**Product brief: twelve-sided twisty puzzle**

**What and who**
- A megaminx: a regular dodecahedron with twelve faces that turn. Each face shows one centre, five edges and five corners, in twelve colours.
- For players from 6 years up who have mastered the cube. They complain of peeling colours, rattling pieces and pieces that fly out.

**Goals**
- Colours can't peel, lift or wear through.
- One fingertip on a corner turns a face without slipping off: 2.5 N at most.
- A face stays where it is left.
- A face still turns when its neighbour stands 5° out of line.
- No piece comes out when pulled with 15 N in any direction.
- The player can make it stiffer or looser at home with one ordinary household tool.

**Limits**
- Longest dimension: 100 mm.
- Mass: 150 g.
- Duty: 500,000 face turns without developing a rattle.
- Indoors, in school bags and sweaty hands; up to 60 °C in a parked car.
- Toy safety to EN 71-1, with no sharp edges to touch.
- It fits no other product.

**Business**
- 200,000 a year.
- Factory cost, packed: 7 dollars at most, for a shop price of 20 dollars.

**Maker**
- A toy moulder that assembles by hand.
- Its moulds can have slides square to the pull, but none at a slant.

---

**What the brief asks of the mechanism**

Every face has to turn, so the 30 edges and 20 corners can't be fastened to anything. They have to hold each other in, against 15 N, and still give way when a layer is 5° out of line. At a radius of 21 mm, 5° is 21 × 0.087 = 1.8 mm of mismatch.

**1. Size: 70 mm between opposite faces**

This gives 88 mm over opposite points. At 79 mm the points would be 99 mm apart, and the mass, which grows with the area of the shells, would be about 115 × (79/70)² = 146 g. That leaves nothing in hand. A solid dodecahedron of 70 mm in ABS would weigh 250 g, so the pieces are hollow, with walls of about 1.2 mm.

**2. Layers 11.5 mm thick**

The cuts leave a corner facet 15.9 by 21.9 mm over its diagonals before its inner tip is rounded and its rims are blunted, enough for a fingertip, and 4.4 mm of edge at the rim. A 13 mm layer would leave only 0.9 mm of edge there. A 9 mm layer would shrink the corner's short diagonal to 12.4 mm.

**3. Colour: separate self-coloured shells**

- Stickers would mean 132 a puzzle, and they peel.
- Moulding whole pieces in several colours would need 30 colour pairs and 20 trios, and a closed hollow piece can't leave its mould.
- So an edge is two shells and a corner is three, each in one colour right through. All shells of a kind are equal, so one tool runs all twelve colours. The cost aim settles this: left and right halves would need a second tool.

**4. Holding the loose pieces: feet under neighbours**

- A core carries twelve screws, and each screw is the axle of one centre.
- Each edge has a foot that reaches about 2.4 mm under the rim of both its centres.
- Each corner has a foot that reaches 7.1 mm from its axis, under edges whose noses come in to 2.4 mm: 4.7 mm of overlap.
- The feet of a turning layer run in a round track of 21 mm radius, the same on all twelve axes. Their ends are rounded, 1 mm on an edge and 2 mm on a corner, to lead them in at each crossing.

**5. Springs instead of fixed clearance**

With fixed clearance the play rattles, and wear adds to it. Here a spring under each screw head presses the centre on the edges, and the edges on the corners. The tracks are drawn touching, and the centre's stem floats 1 mm clear of the core, so that all the force reaches the tracks.

- Wire 0.5 mm, mean diameter 4 mm, six active coils: 81,500 × 0.5⁴ / (8 × 4³ × 6) = 1.66 N/mm.
- Free 6.6 mm, fitted 5.1 mm: 1.5 × 1.66 = 2.5 N.
- Solid at 4.5 mm, so a centre lifts 0.6 mm. That lets misaligned pieces pass; more would let a corner's foot out between its edges.

Friction from this preload also keeps a face where it is left. Magnets would line the faces up better, but a pair at each of the 60 contacts between edges and corners means 120 magnets, which the cost aim rules out.

**6. Forgiving a crooked layer**

The inner tips are rounded: 5.5 mm on corners, 1.7 mm on edges, 3.5 mm on caps. They meet first and push the crooked layer home while the centres lift.

**7. Grip for one finger**

Each corner facet has a dish 0.9 mm deep. Its sides slope 28° from the facet. The shell leaves its mould at 52.6° to the facet's normal, so anything below 37° draws without a slide.

**8. Axles and adjustment**

The screw is 2.5 × 25 mm, threaded over its last 12 mm only, so that the centre turns on plain shank. Its size 1 cross recess suits a household screwdriver, which reaches it through a 5.4 mm hole in the cap. It forms its own thread in the nylon core, over 11.6 mm, and the thread's friction keeps the setting. One turn changes the preload by 0.8 × 1.66 = 1.3 N. Half a turn tighter, the plain shank stops in the pilot's lead-in, 0.2 mm before the spring is solid.

**Making the pieces**

All mouldings but the core are ABS: glossy, and good to about 80 °C.

- **Core**, PA6: a two-plate mould pulls along two of the arms and cores their pilots. Ten arms slant. Without slanted slides, webs fill the undercuts between upper and lower arms, and a jig drills the ten pilots.
- **Centre body**: two plates, parted round the rim; bore, well and pocket lie along the pull.
- **Centre cap**: two plates. Its five-sided skirt is 0.04 mm a side wider than the pocket and is pressed in 2 mm deep.
- **Edge half**: two plates, parted flat at the joint. Each half has one pin and one socket, 11.8 mm apart. The pin is 2.55 mm in a 2.5 mm socket, relieved to 2.3 mm along the line of the pins, so that errors in spacing don't fight the fit.
- **Corner third**: two plates, parted in a V along its two joints.
- **Corner stalk**: foot, neck and three pegs in one piece, so that no seam crosses the loaded foot. Two plates and two slides.
- **Spring**: coiled from spring steel with closed ends.
- **Bought**: zinc-plated screws and ISO 7089 M2.5 washers.

Shells and caps are pressed together dry. Cement at 102 joints a puzzle would cost too much hand work.

**Assembly**

1. Press 60 halves into 30 edges, and 60 thirds on 20 stalks.
2. Lay a centre body face down in a nest. Slide in round it the edges and corners that it shares with faces already built: none for the first face, five of each for the last.
3. Lower the core on them, turn nest and core over, and fit washer, spring and screw.
4. Repeat for all twelve faces, each time lowering the work so far on the next nest. Loose pieces are never carried alone.
5. Even out the screws, oil the tracks and press the caps on.

**Check against the brief**

- Longest dimension 100 mm: met, 88 mm.
- Mass 150 g: met, 115 g.
- Colours: met; they go right through.
- Turning at 2.5 N without slipping: to be tested. I estimate 1.1 to 1.4 N with oiled tracks. Dry, I expect 4 to 5 N, a miss, so the oil is needed.
- Face stays put: to be tested.
- 5° out of line: to be tested. Against the neighbour's way, the worst case, I expect about 7 N at 8° and a jam by 15°.
- 15 N pull: to be tested. For a corner a slanted pull is the worst, with an estimated 22 N to prise it out. A cap is held by its press fit alone. Pieces begin to lift at 2 to 3 N, the price of soft springs. A sideways 15 N at a corner's point also bends the post of its stalk by 15 × 10 = 150 N·mm. A 3.4 mm post would see 39 MPa, and ABS yields at about 40. That leaves no margin, so the post is 4 mm: 150 / (π × 4³ / 32) = 24 MPa. It takes 0.3 mm off the pegs' grip and leaves 2.2 mm beside their lead-in. But the neck's root governs, 13 mm below the point: 15 × 13 / (π × 4.4³ / 32) = 23 MPa, and its round of only 0.3 mm about doubles that locally, past yield. ABS is ductile and the section as a whole stays well below yield, so one pull should not break it; repeated pulls are to be tested. A gentler root would help, but room for it beside the edges' noses is still to be worked out.
- Home adjustment: tighter to be tested, looser a miss. Under a closed cap the screw would be out of reach until the cap was prised off, perhaps with a second tool; hence the hole, at the price of a screw in sight on every face. The screw's 5 mm head passes the hole too, so a player who goes on loosening can wind it right out, and that face then comes apart. The screw goes only half a turn tighter, and looser screws let pieces out sooner: half a turn gives 0.6 + 0.4 = 1.0 mm of lift. Before release the lift needs a stop that the adjustment doesn't move, still to be worked out and perhaps twelve more parts.
- 500,000 turns: to be tested; the springs take up wear.
- 60 °C: the ABS stands it; the grip of the press fits is to be tested.
- School bags and sweaty hands: not shown. Sweat can reach the bare steel springs through the caps' holes, so they need plating or stainless wire; knocks are to be tested.
- EN 71-1: to be tested. Outer edges along the cuts are rounded 0.5 mm, and the caps 1.5 mm; the caps' holes are bevelled 0.5 mm. The rims between faces would be edges of 117°, so each has a flat 0.65 mm wide, shared between the shells that meet there, which leaves 148° on either side. Three flats meet at each point and blunt it too.
- Cost: not costed. Equal shells, dry joints and no magnets serve it; two million drilled holes a year work against it.

**Weak spots**

- The pins' 0.05 mm of interference is less than the scatter of untuned mouldings, so they must be brought to size at the tool's trial. In the puzzle a loose pair can't part, because it lies between two centres.
- The core's slanted arms are moulded solid, 5.5 mm thick. The first shots must be cut open to look for voids beside the pilots.
- The stop for the lift is not in the model yet.

design.py (build123d, millimetres) builds the pieces and their assembly, and ends with product, the parts list, where each made piece names the folder of its shop programs. Its other words: bodies: what moves as one, the first standing still; joins: how the copies of a body hold; joints: a tree, each at 0 in the pose drawn; holds_by: the pair that keeps a setting, or hand, or load; springs: their two ends; order: each copy with the way it comes from, and how far; show: about six seconds of the product at work; yearly: how many are made in a year; spec: the ratings, loads, sizes and flows of such a product.

FILE: design.py
"""Stickerless megaminx: 12 sprung centres on a core hold 30 edges, which hold 20 dished corners.

Edges and corners are hollow, so each is pressed together from equal shells that leave a plain mould.
Every moulding has its origin at the middle of the puzzle, and Z points out through it.
"""

from itertools import combinations
from math import asin, atan, cos, degrees, radians, sin, sqrt, tan

from build123d import *


# Dodecahedron
ACROSS = 70
FACE = ACROSS / 2
AXIS_ANGLE = degrees(atan(2))  # between neighbouring faces
EDGE_TILT = AXIS_ANGLE / 2  # from an edge's axis to those of its two faces
CORNER_TILT = degrees(asin(2 * sin(radians(EDGE_TILT)) / sqrt(3)))  # from a corner's axis to those of its three faces
RIDGE_TILT = degrees(atan(tan(radians(CORNER_TILT)) / 2))  # from a corner's axis to those of its three edges
RIDGE = FACE / cos(radians(EDGE_TILT)) - 0.2  # from the middle to the flats that blunt the rims between faces
FIFTH = 72

# Layers. The springs draw centres on edges and edges on corners, so tracks and flanks are drawn touching.
LAYER = 11.5
CUT = FACE - LAYER  # the plane that a layer slides on
TRACK_R = 21  # the circle that a layer's feet run on
GAP = 0.2  # where nothing is to bear
SHOULDER_GAP = 0.1  # under an edge's nose, so that the edge sinks until it grips its corners
SEAM_R = 0.5  # round on edges and corners, along the cuts

# Mouldings
WALL, THIN_WALL = 1.2, 1
DRAFT, SLIGHT_DRAFT, SHUT_OFF = 1, 0.6, 3
SLOPE = tan(radians(DRAFT))
ROOT_R, SMALL_ROOT_R = 0.5, 0.3
SOCKET_D, GRIP = 2.5, 0.05  # pins and pegs are so much wider than their sockets
PIN_R, BOSS_R = (SOCKET_D + GRIP) / 2, SOCKET_D / 2 + THIN_WALL
LEAD_IN = 0.3

# Edge
EDGE_TIP_R = 1.7
EDGE_SOLE, TOE_R = 25.6, 1
EDGE_WAIST = 30.3  # the body begins here, inside the foot
PIN_Y, PIN_Z, PIN_LENGTH = 5.9, 30.9, 3
DIAMOND_W, DIAMOND_H = 2.3, 4.4  # the rhombus that relieves a pin along the line of the pins

# Corner
CORNER_TIP_R = 5.5
DISH_RIM, DISH_DEPTH, DISH_SLOPE = 1.5, 0.9, 28
DISH_CORNER_R, DISH_FLOOR_R, DISH_RIM_R = 3.2, 5, 1.5
DISH_SHIFT = 0.4  # toward the vertex
CORNER_SOLE, FOOT_TOP, CORNER_NECK = 24.6, 31, 32
LOBE_R, RECESS_R, RECESS_DEPTH = 2, 5.8, 5.2
NECK_R, POST_R, POST_TOP = 2.2, 2, 38.1
PEG_Z, PEG_END = 36.5, 4.6

# Centre and cap
CAP_CORNER_R, CAP_EDGE_R = 3.5, 1.5
CAP_R = 8.9  # to its flat sides, which pass between the edges
CAP_HEIGHT, LAND = 2.3, 0.4
CENTRE_TOP = FACE - CAP_HEIGHT
CAP_CEILING = FACE - WALL
CAP_PARTING = CENTRE_TOP + LEAD_IN
DRIVER_HOLE_D = 5.4  # passes the blade of a size 1 screwdriver
POCKET_R, SKIRT_DEPTH, SKIRT_GRIP = 8.5, 2, 0.04  # the skirt is so much wider than the pocket, a side
RIM_R, RIM_Z, FLANGE_LOW, FLOOR = 11.3, 28.8, 26, 1.6
WELL_R, TUBE_R, BORE_PLAY = 3.15, 4.25, 0.1

# Core and axles
HUB_R, ARM_R, ARM_END = 5, 2.75, 17.5
WEB_SIDE = 3.2  # from an arm's axis to the flanks of its webs
STEM_END = ARM_END + 1  # a centre floats clear of its arm, and above the screw's thread
PILOT_D, PILOT_DEPTH, MOUTH_D = 2, 13.5, 3.5
SCREW_D, SCREW_LENGTH, SCREW_THREAD, SCREW_PITCH = 2.5, 25, 12, 0.8
FIRST_BITE = ARM_END - (MOUTH_D - SCREW_D) / 2  # where the lead-in is as wide as the screw
SCREW_HEAD_D, SCREW_HEAD_H = 5, 2.1  # ISO 7045 head
CROSS_D, CROSS_W, CROSS_DEPTH = 2.9, 0.6, 1.4  # size 1 cross recess, drawn as two slots
WASHER_BORE, WASHER_D, WASHER_T = 2.7, 6, 0.5  # ISO 7089 M2.5
SPRING_D, SPRING_WIRE, SPRING_COILS, SPRING_FREE = 4.5, 0.5, 6, 6.6
LIFT = 0.6  # of a centre, until its spring is solid; more would let a corner's foot out between its edges
SPRING_FITTED = (SPRING_COILS + 3) * SPRING_WIRE + LIFT
SCREW_SEAT = FIRST_BITE + SCREW_PITCH / 2 + SCREW_LENGTH - SCREW_THREAD  # half a turn tighter, the plain shank stops in the lead-in
SPRING_SEAT = SCREW_SEAT - SPRING_FITTED
WELL_FLOOR = SPRING_SEAT - WASHER_T


def shoulder(height):
    """From a centre's axis to the middle of its sloping side."""
    return (CUT - SHOULDER_GAP - height * cos(radians(AXIS_ANGLE))) / sin(radians(AXIS_ANGLE))


def leaning(tilt, bearing):
    """The plane through the middle of the puzzle whose normal leans from Z by tilt, toward bearing."""
    return Plane(Rot(Z=bearing) * Rot(Y=tilt))


ON_BASE = (Align.CENTER, Align.CENTER, Align.MIN)

# The faces that each kind of piece meets, seen from that piece
EDGE_FACES = [leaning(EDGE_TILT, bearing) for bearing in (0, 180)]
CORNER_FACES = [leaning(CORNER_TILT, bearing) for bearing in (0, 120, 240)]
CENTRE_SIDES = [leaning(AXIS_ANGLE, k * FIFTH) for k in range(5)]
CORE_AXES = [leaning(180, 0), *[leaning(180 - AXIS_ANGLE, (k + 0.5) * FIFTH) for k in range(5)], *CENTRE_SIDES, leaning(0, 0)]
SLANTED_AXES = CORE_AXES[1:-1]
THIRD_JOINTS = [leaning(90, bearing) for bearing in (-30, 30)]
THIRD_RIDGES = [leaning(RIDGE_TILT, bearing) for bearing in (-60, 60)]


def tapered(outline, plane, depth, angle):
    """An outline extruded from a plane, its sides leaning in by angle (out, if that is negative)."""
    with BuildPart() as prism:
        with BuildSketch(plane):
            add(outline)
        extrude(amount=depth)
        draft(prism.faces() - prism.faces().filter_by(plane), plane, angle if depth > 0 else -angle)
    return prism.part


def track(face, inset=0):
    """The drum that the feet of a turning face sweep."""
    return Solid.make_cylinder(TRACK_R - inset, ACROSS, face)


def edge_outline(inset):
    """An edge between its two corners, seen square to the joint: flanks above, and below them the flats that hold their feet."""
    tilt = radians(EDGE_TILT)
    flank, flat, sole = CUT - inset, TRACK_R + inset, EDGE_SOLE + inset
    half = (sole * cos(tilt) - flat) / sin(tilt)
    wide, level = flank * cos(tilt) - flat * sin(tilt), flank * sin(tilt) + flat * cos(tilt)
    with BuildSketch() as outline:
        Polygon((-half, sole), (half, sole), (wide, level), (0, flank / sin(tilt)), (-wide, level), align=None)
    return outline.sketch


def edge_body():
    """The outside of an edge half. Its flats are tangent to the track, so that they open toward both ends and lead a foot in."""
    own, other = EDGE_FACES
    blank = tapered(edge_outline(0), Plane.YZ, LAYER, SLIGHT_DRAFT)
    with BuildPart() as foot:
        add(blank & track(other))
        split(bisect_by=Plane.XY.offset(EDGE_WAIST + 2 * WALL), keep=Keep.BOTTOM)
        fillet(foot.faces().filter_by(GeomType.CYLINDER)[0].edges().sort_by(Axis.Z)[:-1], TOE_R)
    with BuildPart() as body:
        add(blank)
        split(bisect_by=Plane.XY.offset(EDGE_WAIST))
        split(bisect_by=own.offset(FACE), keep=Keep.BOTTOM)
        split(bisect_by=other.offset(CUT))
        fillet(body.faces().filter_by(other)[0].edges().sort_by(Axis.Z)[-3:-1], EDGE_TIP_R)
        fillet(body.faces().filter_by(own)[0].edges().sort_by(Axis.X)[1:], SEAM_R)
        add(foot.part)
        split(bisect_by=Plane.XY.offset(RIDGE), keep=Keep.BOTTOM)
    return body.part


def edge_room():
    """The hollow of an edge half, open toward the joint."""
    own, other = EDGE_FACES
    with BuildSketch() as outline:
        add(edge_outline(WALL))
        for side, radius in ((-1, BOSS_R), (1, PIN_R + ROOT_R)):  # the bosses of socket and pin
            with Locations((side * PIN_Y, PIN_Z)):
                Circle(radius, mode=Mode.SUBTRACT)
        fillet(outline.vertices(), ROOT_R)
    with BuildPart() as room:
        add(tapered(outline.sketch, Plane.YZ, LAYER, DRAFT))
        add(track(other, WALL) + Solid.make_cylinder(ACROSS, FACE, other.offset(CUT + WALL)), mode=Mode.INTERSECT)
        split(bisect_by=own.offset(FACE - WALL), keep=Keep.BOTTOM)
    return room.part


def make_edge_half():
    """Two of these, pressed pin into socket, are an edge. The pins are diamond pins, which take up an error in their spacing."""
    root = Plane.YZ * Pos(PIN_Y, PIN_Z)
    with BuildPart() as pin:
        with BuildSketch(root):
            Circle(PIN_R)
        extrude(amount=-PIN_LENGTH)
        chamfer(pin.edges().sort_by(Axis.X)[0], LEAD_IN)
        with BuildSketch(root):
            Polygon((-DIAMOND_W / 2, 0), (0, -DIAMOND_H / 2), (DIAMOND_W / 2, 0), (0, DIAMOND_H / 2))
        extrude(amount=-PIN_LENGTH, mode=Mode.INTERSECT)
    with BuildPart() as half:
        add(edge_body())
        add(edge_room(), mode=Mode.SUBTRACT)
        add(pin.part)
        with Locations(Plane.YZ * Pos(-PIN_Y, PIN_Z)):
            Hole(SOCKET_D / 2, PIN_LENGTH + GAP)
    return half.part


def corner_wedge(top, inset):
    """What lies under a corner's facet and above its two cuts, with the inner tip and the rim rounded."""
    own, *others = CORNER_FACES
    with BuildPart() as wedge:
        with Locations((-WALL, 0, FACE)):
            Box(FACE, ACROSS, ACROSS, align=(Align.MIN, Align.CENTER, Align.CENTER))
        split(bisect_by=own.offset(top), keep=Keep.BOTTOM)
        for other in others:
            split(bisect_by=other.offset(CUT + inset))
        fillet(wedge.edges().filter_by(Plane.XZ), CORNER_TIP_R - inset)
        fillet(wedge.faces().filter_by(own)[0].edges().sort_by(Axis.X)[1:], SEAM_R)
    return wedge.part


def corner_body():
    """The outside of a corner third, with its dish."""
    facet = CORNER_FACES[0].offset(FACE)
    vertex = FACE * tan(radians(CORNER_TILT))
    short = LAYER / sin(radians(AXIS_ANGLE)) / cos(radians(FIFTH / 2))  # the facet's diagonals
    long = short / tan(radians(FIFTH / 2))
    with BuildSketch() as dish:
        with Locations((short / 2 - vertex - DISH_SHIFT, 0)):
            Polygon((-short / 2, 0), (0, -long / 2), (short / 2, 0), (0, long / 2))
        offset(amount=-DISH_RIM)
        fillet(dish.vertices(), DISH_CORNER_R)
    with BuildPart() as body:
        add(corner_wedge(FACE, 0))
        add(tapered(dish.sketch, facet, -DISH_DEPTH, 90 - DISH_SLOPE), mode=Mode.SUBTRACT)
        floor, rim = body.faces().filter_by(facet).sort_by(Axis(facet.location))
        fillet(floor.edges(), DISH_FLOOR_R)
        fillet(rim.inner_wires()[0].edges(), DISH_RIM_R)
        for joint in THIRD_JOINTS:
            split(bisect_by=joint)
        for ridge in THIRD_RIDGES:
            split(bisect_by=ridge.offset(RIDGE), keep=Keep.BOTTOM)
        split(bisect_by=leaning(-DRAFT, 0).offset(CORNER_NECK + GAP / 2))
    return body.part


def make_corner_third():
    """Three of these, pressed on the pegs of a stalk until they close on its neck, are a corner."""
    with BuildPart() as socket:
        with Locations(Plane.YZ.offset(POST_R + GAP / 2) * Pos(0, PEG_Z)):
            Cone(BOSS_R, BOSS_R + LAYER * SLOPE, LAYER, align=ON_BASE)
            Hole(SOCKET_D / 2, LAYER)
    with BuildPart() as room:
        add(corner_wedge(FACE - DISH_DEPTH - WALL, WALL))
        add(socket.part, mode=Mode.SUBTRACT)
        Cylinder(NECK_R, CORNER_NECK + WALL, rotation=(0, 0, 180), align=ON_BASE)
    with BuildPart() as third:
        add(corner_body())
        add(room.part, mode=Mode.SUBTRACT)
    return third.part


def make_corner_stalk():
    """The foot that runs under three edges, led in by its round lobes, and a post with a peg for each third."""
    with BuildPart() as peg:
        with Locations(Plane.YZ * Pos(0, PEG_Z)):
            Cylinder(PIN_R, PEG_END, align=ON_BASE)
        chamfer(peg.edges().sort_by(Axis.X)[-1], LEAD_IN)
    with BuildPart() as stalk:
        with Locations((0, 0, CORNER_SOLE)):
            Box(ACROSS, ACROSS, FOOT_TOP - CORNER_SOLE, align=ON_BASE)
        for face in CORNER_FACES:
            add(track(face), mode=Mode.INTERSECT)
        fillet(stalk.edges().filter_by_position(Axis.Z, CORNER_SOLE + GAP, FOOT_TOP - GAP), LOBE_R)
        fillet(stalk.faces().sort_by(Axis.Z)[0].edges(), SEAM_R)
        with BuildSketch(Plane.XZ):
            Polygon((0, FOOT_TOP), (NECK_R, FOOT_TOP), (NECK_R, CORNER_NECK + WALL + GAP), (POST_R, PEG_Z - BOSS_R - GAP),
                    (POST_R, POST_TOP - GAP / 4), (0, POST_TOP), align=None)
        revolve(axis=Axis.Z)
        fillet(stalk.faces().filter_by(Plane.XY).sort_by(Axis.Z)[-1].inner_wires()[0].edges(), SMALL_ROOT_R)
        with Locations((0, 0, CORNER_SOLE)):
            Cone(RECESS_R, 0, RECESS_DEPTH, align=ON_BASE, mode=Mode.SUBTRACT)
        with PolarLocations(0, 3):
            add(peg.part)
    return stalk.part


def pentagon(apothem):
    """A centre's outline; the rounded corners of all sizes are concentric."""
    with BuildSketch() as outline:
        RegularPolygon(apothem, 5, major_radius=False, rotation=FIFTH / 2)
        fillet(outline.vertices(), CAP_CORNER_R + apothem - shoulder(FACE))
    return outline.sketch


def centre_cup():
    """A centre's flange before its tracks and its pocket are cut: its round tips stand clear of the tracks and lead the feet in."""
    with BuildPart() as cup:
        add(tapered(pentagon(RIM_R), Plane.XY.offset(RIM_Z), FLANGE_LOW - RIM_Z, AXIS_ANGLE))
        extrude(cup.faces().sort_by(Axis.Z)[-1], CENTRE_TOP - RIM_Z)
        add(tapered(pentagon(shoulder(CENTRE_TOP)), Plane.XY.offset(CENTRE_TOP), -LAYER, AXIS_ANGLE - 90), mode=Mode.INTERSECT)
    return cup.part


def make_centre_body():
    """A five-sided cup that bears on the feet of five edges, with a spring well and a stem."""
    base, bore, lip = WELL_FLOOR - WALL, (SCREW_D + BORE_PLAY) / 2, CAP_CEILING - GAP
    with BuildPart() as pocket:
        add(tapered(pentagon(POCKET_R), Plane.XY.offset(CENTRE_TOP - SKIRT_DEPTH), -LAYER, DRAFT))
        extrude(pocket.faces().sort_by(Axis.Z)[-1], SKIRT_DEPTH)  # the cap's seat has no draft
        add(Pos(Z=FLOOR) * centre_cup(), mode=Mode.INTERSECT)
    with BuildPart() as centre:
        add(centre_cup())
        add(pocket.part, mode=Mode.SUBTRACT)
        add([track(side) for side in CENTRE_SIDES], mode=Mode.SUBTRACT)
        with BuildSketch(Plane.XZ):  # stem and well; the well's lip backs the cap under a thumb
            Polygon((0, STEM_END), (ARM_R - GAP, STEM_END), (ARM_R, base), (TUBE_R, base), (TUBE_R + GAP / 2, FLANGE_LOW + WALL),
                    (TUBE_R, lip), (0, lip), align=None)
        revolve(axis=Axis.Z)
        fillet(centre.edges().filter_by_position(Axis.Z, base - GAP, base + GAP), ROOT_R)
        with BuildSketch(Plane.XZ):
            Polygon((0, STEM_END), (bore, STEM_END), (bore + GAP / 3, WELL_FLOOR), (WELL_R, WELL_FLOOR), (WELL_R + GAP / 2, lip),
                    (0, lip), align=None)
        revolve(axis=Axis.Z, mode=Mode.SUBTRACT)
    return centre.part


def make_centre_cap():
    """Its corners carry on the centre's slope. Its skirt is pressed into the cup, any of five ways; its hole lets a screwdriver through."""
    widest, skirt = CAP_PARTING + LAND, POCKET_R + SKIRT_GRIP
    with BuildPart() as cap:
        add(tapered(pentagon(shoulder(widest)), Plane.XY.offset(widest), FACE - widest, 90 - AXIS_ANGLE))
        fillet(cap.edges().group_by(Axis.Z)[-1], CAP_EDGE_R)
        extrude(cap.faces().sort_by(Axis.Z)[0], LAND + LEAD_IN)
        chamfer(cap.edges().group_by(Axis.Z)[0], LEAD_IN)
        with BuildSketch():
            RegularPolygon(CAP_R, 5, major_radius=False, rotation=FIFTH / 2)
        extrude(amount=ACROSS, mode=Mode.INTERSECT)
        with BuildSketch(Plane.XY.offset(CENTRE_TOP)):
            add(pentagon(skirt))
        extrude(amount=-SKIRT_DEPTH)
        chamfer(cap.edges().group_by(Axis.Z)[0], LEAD_IN)
        add(tapered(pentagon(skirt - THIN_WALL - GAP / 4), Plane.XY.offset(CAP_CEILING), -LAYER, -DRAFT), mode=Mode.SUBTRACT)
        fillet(cap.edges().filter_by_position(Axis.Z, CAP_CEILING - GAP / 4, CAP_CEILING + GAP / 4), SMALL_ROOT_R)
        with Locations((0, 0, FACE)):
            CounterSinkHole(DRIVER_HOLE_D / 2, DRIVER_HOLE_D / 2 + SEAM_R, LAYER, counter_sink_angle=90)
    return cap.part


def core_moulding():
    """A spider with a round arm on every face axis. The two pilots along the pull are cored."""
    # With no slanted slides, a web fills the shadow between each upper arm and the lower arm beside it
    with BuildPart() as web:
        Box(ACROSS, ACROSS, ACROSS)
        split(bisect_by=leaning(AXIS_ANGLE - 90, 0), keep=Keep.BOTTOM)  # the middle of the upper arm, and its flank
        split(bisect_by=leaning(90 - SHUT_OFF, 90).offset(WEB_SIDE), keep=Keep.BOTTOM)
        split(bisect_by=leaning(90 - AXIS_ANGLE, FIFTH / 2))  # the same of the lower arm
        split(bisect_by=leaning(90 - SHUT_OFF, 90 + FIFTH / 2).offset(-WEB_SIDE))
    with BuildPart() as core:
        Sphere(HUB_R)
        with PolarLocations(0, 5):
            add([web.part, web.part.mirror(Plane.XZ)])
        with Locations(*SLANTED_AXES):
            Cylinder(ARM_R, ARM_END, align=ON_BASE)
        with Locations(CORE_AXES[0], CORE_AXES[-1]):
            Cone(ARM_R + ARM_END * SLOPE, ARM_R, ARM_END, align=ON_BASE)
            Cone(PILOT_D / 2 - ARM_END * tan(radians(SLIGHT_DRAFT)), PILOT_D / 2, ARM_END, align=ON_BASE, mode=Mode.SUBTRACT)
            with Locations((0, 0, ARM_END - MOUTH_D / 2)):
                Cone(0, MOUTH_D / 2, MOUTH_D / 2, align=ON_BASE, mode=Mode.SUBTRACT)
    return core.part


def make_core():
    """Every arm has a closed round pilot with a lead-in."""
    # With no slanted slides, the ten slanted pilots are drilled and countersunk in a jig
    with BuildPart() as core:
        add(core_moulding())
        with Locations(*[axis.offset(ARM_END) for axis in SLANTED_AXES]):
            CounterSinkHole(PILOT_D / 2, MOUTH_D / 2, PILOT_DEPTH, counter_sink_angle=90)
    return core.part


def make_spring():
    with BuildPart() as spring:
        with BuildSketch():
            Circle(SPRING_D / 2)
            Circle(SPRING_D / 2 - SPRING_WIRE, mode=Mode.SUBTRACT)
        extrude(amount=SPRING_FITTED)
    return spring.part


def make_washer():
    with BuildPart() as washer:
        with BuildSketch():
            Circle(WASHER_D / 2)
            Circle(WASHER_BORE / 2, mode=Mode.SUBTRACT)
        extrude(amount=WASHER_T)
    return washer.part


def make_screw():
    """Threaded at the tip only: the plain shank is a centre's axle, and the thread that it forms in the nylon locks it."""
    with BuildPart() as screw:
        with BuildSketch():
            Circle(SCREW_HEAD_D / 2)
        extrude(amount=SCREW_HEAD_H)
        fillet(screw.edges().sort_by(Axis.Z)[-1], SCREW_HEAD_H / 2)
        with BuildSketch():
            Circle(SCREW_D / 2)
        extrude(amount=-SCREW_LENGTH)
        chamfer(screw.edges().sort_by(Axis.Z)[0], LEAD_IN)
        with BuildSketch(Plane.XY.offset(SCREW_HEAD_H)):
            Rectangle(CROSS_D, CROSS_W)
            Rectangle(CROSS_W, CROSS_D)
        extrude(amount=-CROSS_DEPTH, mode=Mode.SUBTRACT)
    return screw.part


# The faces, from the bottom up: this is also the order in which they are built
COLOURS = {
    "Orange": "#ff7a1a",
    "Purple": "#a650d8", "Light blue": "#7fd4f5", "Grey": "#8e9196", "Light green": "#94e04a", "Yellow": "#ffdc00",
    "White": "#f6f4f8", "Green": "#00cd96", "Cream": "#f5e9b0", "Pink": "#ff8fc4", "Blue": "#0596fa",
    "Red": "#f01440",
}
FRONT = -90  # bearing of the white face
AXES = dict(zip(COLOURS, [plane.z_dir.rotate(Axis.Z, FRONT) for plane in CORE_AXES]))
EDGES = [(a, b) for a, b in combinations(AXES, 2) if AXES[a].dot(AXES[b]) > 0]
CORNERS = [trio for trio in combinations(AXES, 3) if all(pair in EDGES for pair in combinations(trio, 2))]
MIDDLE = Vector(0, 0, FACE)


def frame(faces, toward):
    """Z points out between those faces, and X toward one face."""
    out = sum(AXES[face] for face in faces).normalized()
    return Plane(MIDDLE, AXES[toward] - out * out.dot(AXES[toward]), out)


def on_face(face, pieces):
    return [piece for piece in pieces if face in piece]


def shells(face, pieces):
    """The places of that colour's five edge halves or corner thirds."""
    return [frame(piece, face).location for piece in on_face(face, pieces)]


def axle(face, height=0):
    neighbour = next(other for other in on_face(face, EDGES)[0] if other != face)
    return frame([face], neighbour).offset(height).location


if __name__ == "__main__":
    centre, cap, half, third = make_centre_body(), make_centre_cap(), make_edge_half(), make_corner_third()
    stalk, washer, spring, screw = make_corner_stalk(), make_washer(), make_spring(), make_screw()
    assembly = Compound(children=[
        Location(MIDDLE, (0, 0, FRONT)) * make_core(),  # Core-1
        *[axle(face, WELL_FLOOR) * washer for face in AXES],  # Washer
        *[axle(face, SPRING_SEAT) * spring for face in AXES],  # Spring
        *[axle(face, SCREW_SEAT) * screw for face in AXES],  # Screw
        *[frame(corner, corner[0]).location * stalk for corner in CORNERS],  # Corner stalk
        axle("Orange") * centre,  # Orange centre body-1
        axle("Orange") * cap,  # Orange centre cap-1
        *[place * half for place in shells("Orange", EDGES)],  # Orange edge half
        *[place * third for place in shells("Orange", CORNERS)],  # Orange corner third
        axle("Purple") * centre,  # Purple centre body-1
        axle("Purple") * cap,  # Purple centre cap-1
        *[place * half for place in shells("Purple", EDGES)],  # Purple edge half
        *[place * third for place in shells("Purple", CORNERS)],  # Purple corner third
        axle("Light blue") * centre,  # Light blue centre body-1
        axle("Light blue") * cap,  # Light blue centre cap-1
        *[place * half for place in shells("Light blue", EDGES)],  # Light blue edge half
        *[place * third for place in shells("Light blue", CORNERS)],  # Light blue corner third

        axle("Grey") * centre,  # Grey centre body-1
        axle("Grey") * cap,  # Grey centre cap-1
        *[place * half for place in shells("Grey", EDGES)],  # Grey edge half
        *[place * third for place in shells("Grey", CORNERS)],  # Grey corner third
        axle("Light green") * centre,  # Light green centre body-1
        axle("Light green") * cap,  # Light green centre cap-1
        *[place * half for place in shells("Light green", EDGES)],  # Light green edge half
        *[place * third for place in shells("Light green", CORNERS)],  # Light green corner third
        axle("Yellow") * centre,  # Yellow centre body-1
        axle("Yellow") * cap,  # Yellow centre cap-1
        *[place * half for place in shells("Yellow", EDGES)],  # Yellow edge half
        *[place * third for place in shells("Yellow", CORNERS)],  # Yellow corner third
        axle("White") * centre,  # White centre body-1
        axle("White") * cap,  # White centre cap-1
        *[place * half for place in shells("White", EDGES)],  # White edge half
        *[place * third for place in shells("White", CORNERS)],  # White corner third
        axle("Green") * centre,  # Green centre body-1
        axle("Green") * cap,  # Green centre cap-1
        *[place * half for place in shells("Green", EDGES)],  # Green edge half
        *[place * third for place in shells("Green", CORNERS)],  # Green corner third
        axle("Cream") * centre,  # Cream centre body-1
        axle("Cream") * cap,  # Cream centre cap-1
        *[place * half for place in shells("Cream", EDGES)],  # Cream edge half
        *[place * third for place in shells("Cream", CORNERS)],  # Cream corner third
        axle("Pink") * centre,  # Pink centre body-1
        axle("Pink") * cap,  # Pink centre cap-1

        *[place * half for place in shells("Pink", EDGES)],  # Pink edge half
        *[place * third for place in shells("Pink", CORNERS)],  # Pink corner third
        axle("Blue") * centre,  # Blue centre body-1
        axle("Blue") * cap,  # Blue centre cap-1
        *[place * half for place in shells("Blue", EDGES)],  # Blue edge half
        *[place * third for place in shells("Blue", CORNERS)],  # Blue corner third
        axle("Red") * centre,  # Red centre body-1
        axle("Red") * cap,  # Red centre cap-1
        *[place * half for place in shells("Red", EDGES)],  # Red edge half
        *[place * third for place in shells("Red", CORNERS)],  # Red corner third
    ])


def shell_name(face, piece):
    kind, pieces = ("edge half", EDGES) if len(piece) == 2 else ("corner third", CORNERS)
    return f"{face} {kind}-{on_face(face, pieces).index(piece) + 1}"


def stalk_name(corner):
    return f"Corner stalk-{CORNERS.index(corner) + 1}"


def hardware(kind, face):
    return f"{kind}-{list(AXES).index(face) + 1}"


def parts(piece):
    """The mouldings of an edge or a corner, the stalk first."""
    return [*([stalk_name(piece)] if piece in CORNERS else []), *[shell_name(face, piece) for face in piece]]


def pivot(face):
    """A centre and what holds it on the core, in the order of fitting."""
    return [f"{face} centre body-1", *[hardware(kind, face) for kind in ("Washer", "Spring", "Screw")]]


def layer(face):
    """The copies that turn with a face."""
    return [*pivot(face)[:2], f"{face} centre cap-1", *[copy for piece in on_face(face, EDGES + CORNERS) for copy in parts(piece)]]


def put(copy, way):
    return {"put": [copy], "from": way, "travel": FACE}


def press_together(piece):
    """An edge from its halves, or a corner from its stalk and thirds."""
    steps = [put(shell_name(face, piece), frame(piece, face).x_dir) for face in piece]
    return {"group": "/".join(piece), "steps": [{"put": [stalk_name(piece)]}, *steps] if piece in CORNERS else steps}


def build_face(work, face):
    """The loose pieces of a face are laid round its centre in a nest. The work is lowered on them, and the screw shuts them in."""
    centre, *fasteners = pivot(face)
    nest = [put("@" + "/".join(piece), -frame(piece, face).x_dir) for piece in EDGES + CORNERS if piece[-1] == face]
    fasten = [put(copy, AXES[face]) for copy in fasteners]
    return {"group": face, "steps": [{"put": [centre]}, *nest, put(work, -AXES[face]), *fasten]}


WORK = ["Core-1", *["@" + face for face in AXES]]  # the bare core, then what is screwed together after each face

# All twelve faces turn without end, and a piece goes with whichever of its faces is turned.
# Joints form a tree, so only three faces that share no piece are listed
TURNING = {"Green": "White", "Blue": "White", "Orange": "Purple"}  # each with a standing face beside it

product = {
    "name": "Stickerless megaminx",
    "yearly": 200000,
    "pieces": {
        "Core": {"folder": "core", "material": "PA6", "finish": "#ece8dc plastic"},
        "Corner stalk": {"folder": "corner_stalk", "material": "ABS", "finish": "#ece8dc plastic"},
        **{f"{face} {kind}": {"folder": kind.replace(" ", "_"), "material": "ABS", "finish": f"{colour} plastic"}
           for face, colour in COLOURS.items() for kind in ("centre body", "centre cap", "edge half", "corner third")},
        "Spring": {"folder": "spring", "material": "spring steel", "finish": "steel"},
        "Washer": {"bought": "ISO7089 M2.5"},
        "Screw": {"bought": f"thread-forming pan head screw {SCREW_D} x {SCREW_LENGTH}, part-threaded",
                  "material": "steel", "finish": "zinc steel", "grams": 1,
                  "threads": [{"male": True, "d": SCREW_D, "pitch": -SCREW_PITCH,
                               "from": [0, 0, SCREW_THREAD - SCREW_LENGTH], "to": [0, 0, -SCREW_LENGTH]}]},
    },
    # "core" takes the pieces of the other nine faces too, although they are just as free in their tracks
    "bodies": {"core": ["Core-1"], **{f"{face} layer": layer(face) for face in TURNING}},
    "joins": [
        *[[f"{face} centre cap-1", f"{face} centre body-1", "press"] for face in AXES],
        *[[*parts(edge), "press"] for edge in EDGES],
        *[[shell_name(face, corner), stalk_name(corner), "press"] for corner in CORNERS for face in corner],
    ],
    # The springs press centres on edges and edges on corners, and that friction keeps a face where it is left.
    # A centre's lift has no joint here
    "joints": [{"name": face.lower(), "type": "hinge", "on": "core", "moves": f"{face} layer", "at": MIDDLE, "axis": AXES[face],
                "holds_by": [shell_name(beside, *on_face(beside, on_face(face, EDGES))), f"{beside} centre body-1"]}
               for face, beside in TURNING.items()],
    # The other nine springs are the same and as much preloaded, but have both ends in "core"
    "springs": [{"copy": hardware("Spring", face), "from": ["core", MIDDLE + AXES[face] * SCREW_SEAT],
                 "to": [f"{face} layer", MIDDLE + AXES[face] * SPRING_SEAT]} for face in TURNING],
    # Only what is pressed or screwed together is carried. The screws are set and the tracks oiled before the caps go on.
    "order": [
        *map(press_together, EDGES + CORNERS),
        *map(build_face, WORK, AXES),
        {"put": [WORK[-1]]},
        *[put(f"{face} centre cap-1", AXES[face]) for face in AXES],
    ],
    "show": [
        {"move": {"green": FIFTH}, "seconds": 1},
        {"move": {"blue": -2 * FIFTH}, "seconds": 1.3},
        {"move": {"orange": FIFTH}, "seconds": 0.8},
        {"move": {"green": 3 * FIFTH}, "seconds": 1.2},
        {"move": {"green": 5 * FIFTH, "blue": 0, "orange": 0}, "seconds": 1.7},
    ],
    "spec": {"size": [None, None, ACROSS], "grams": 115},
}
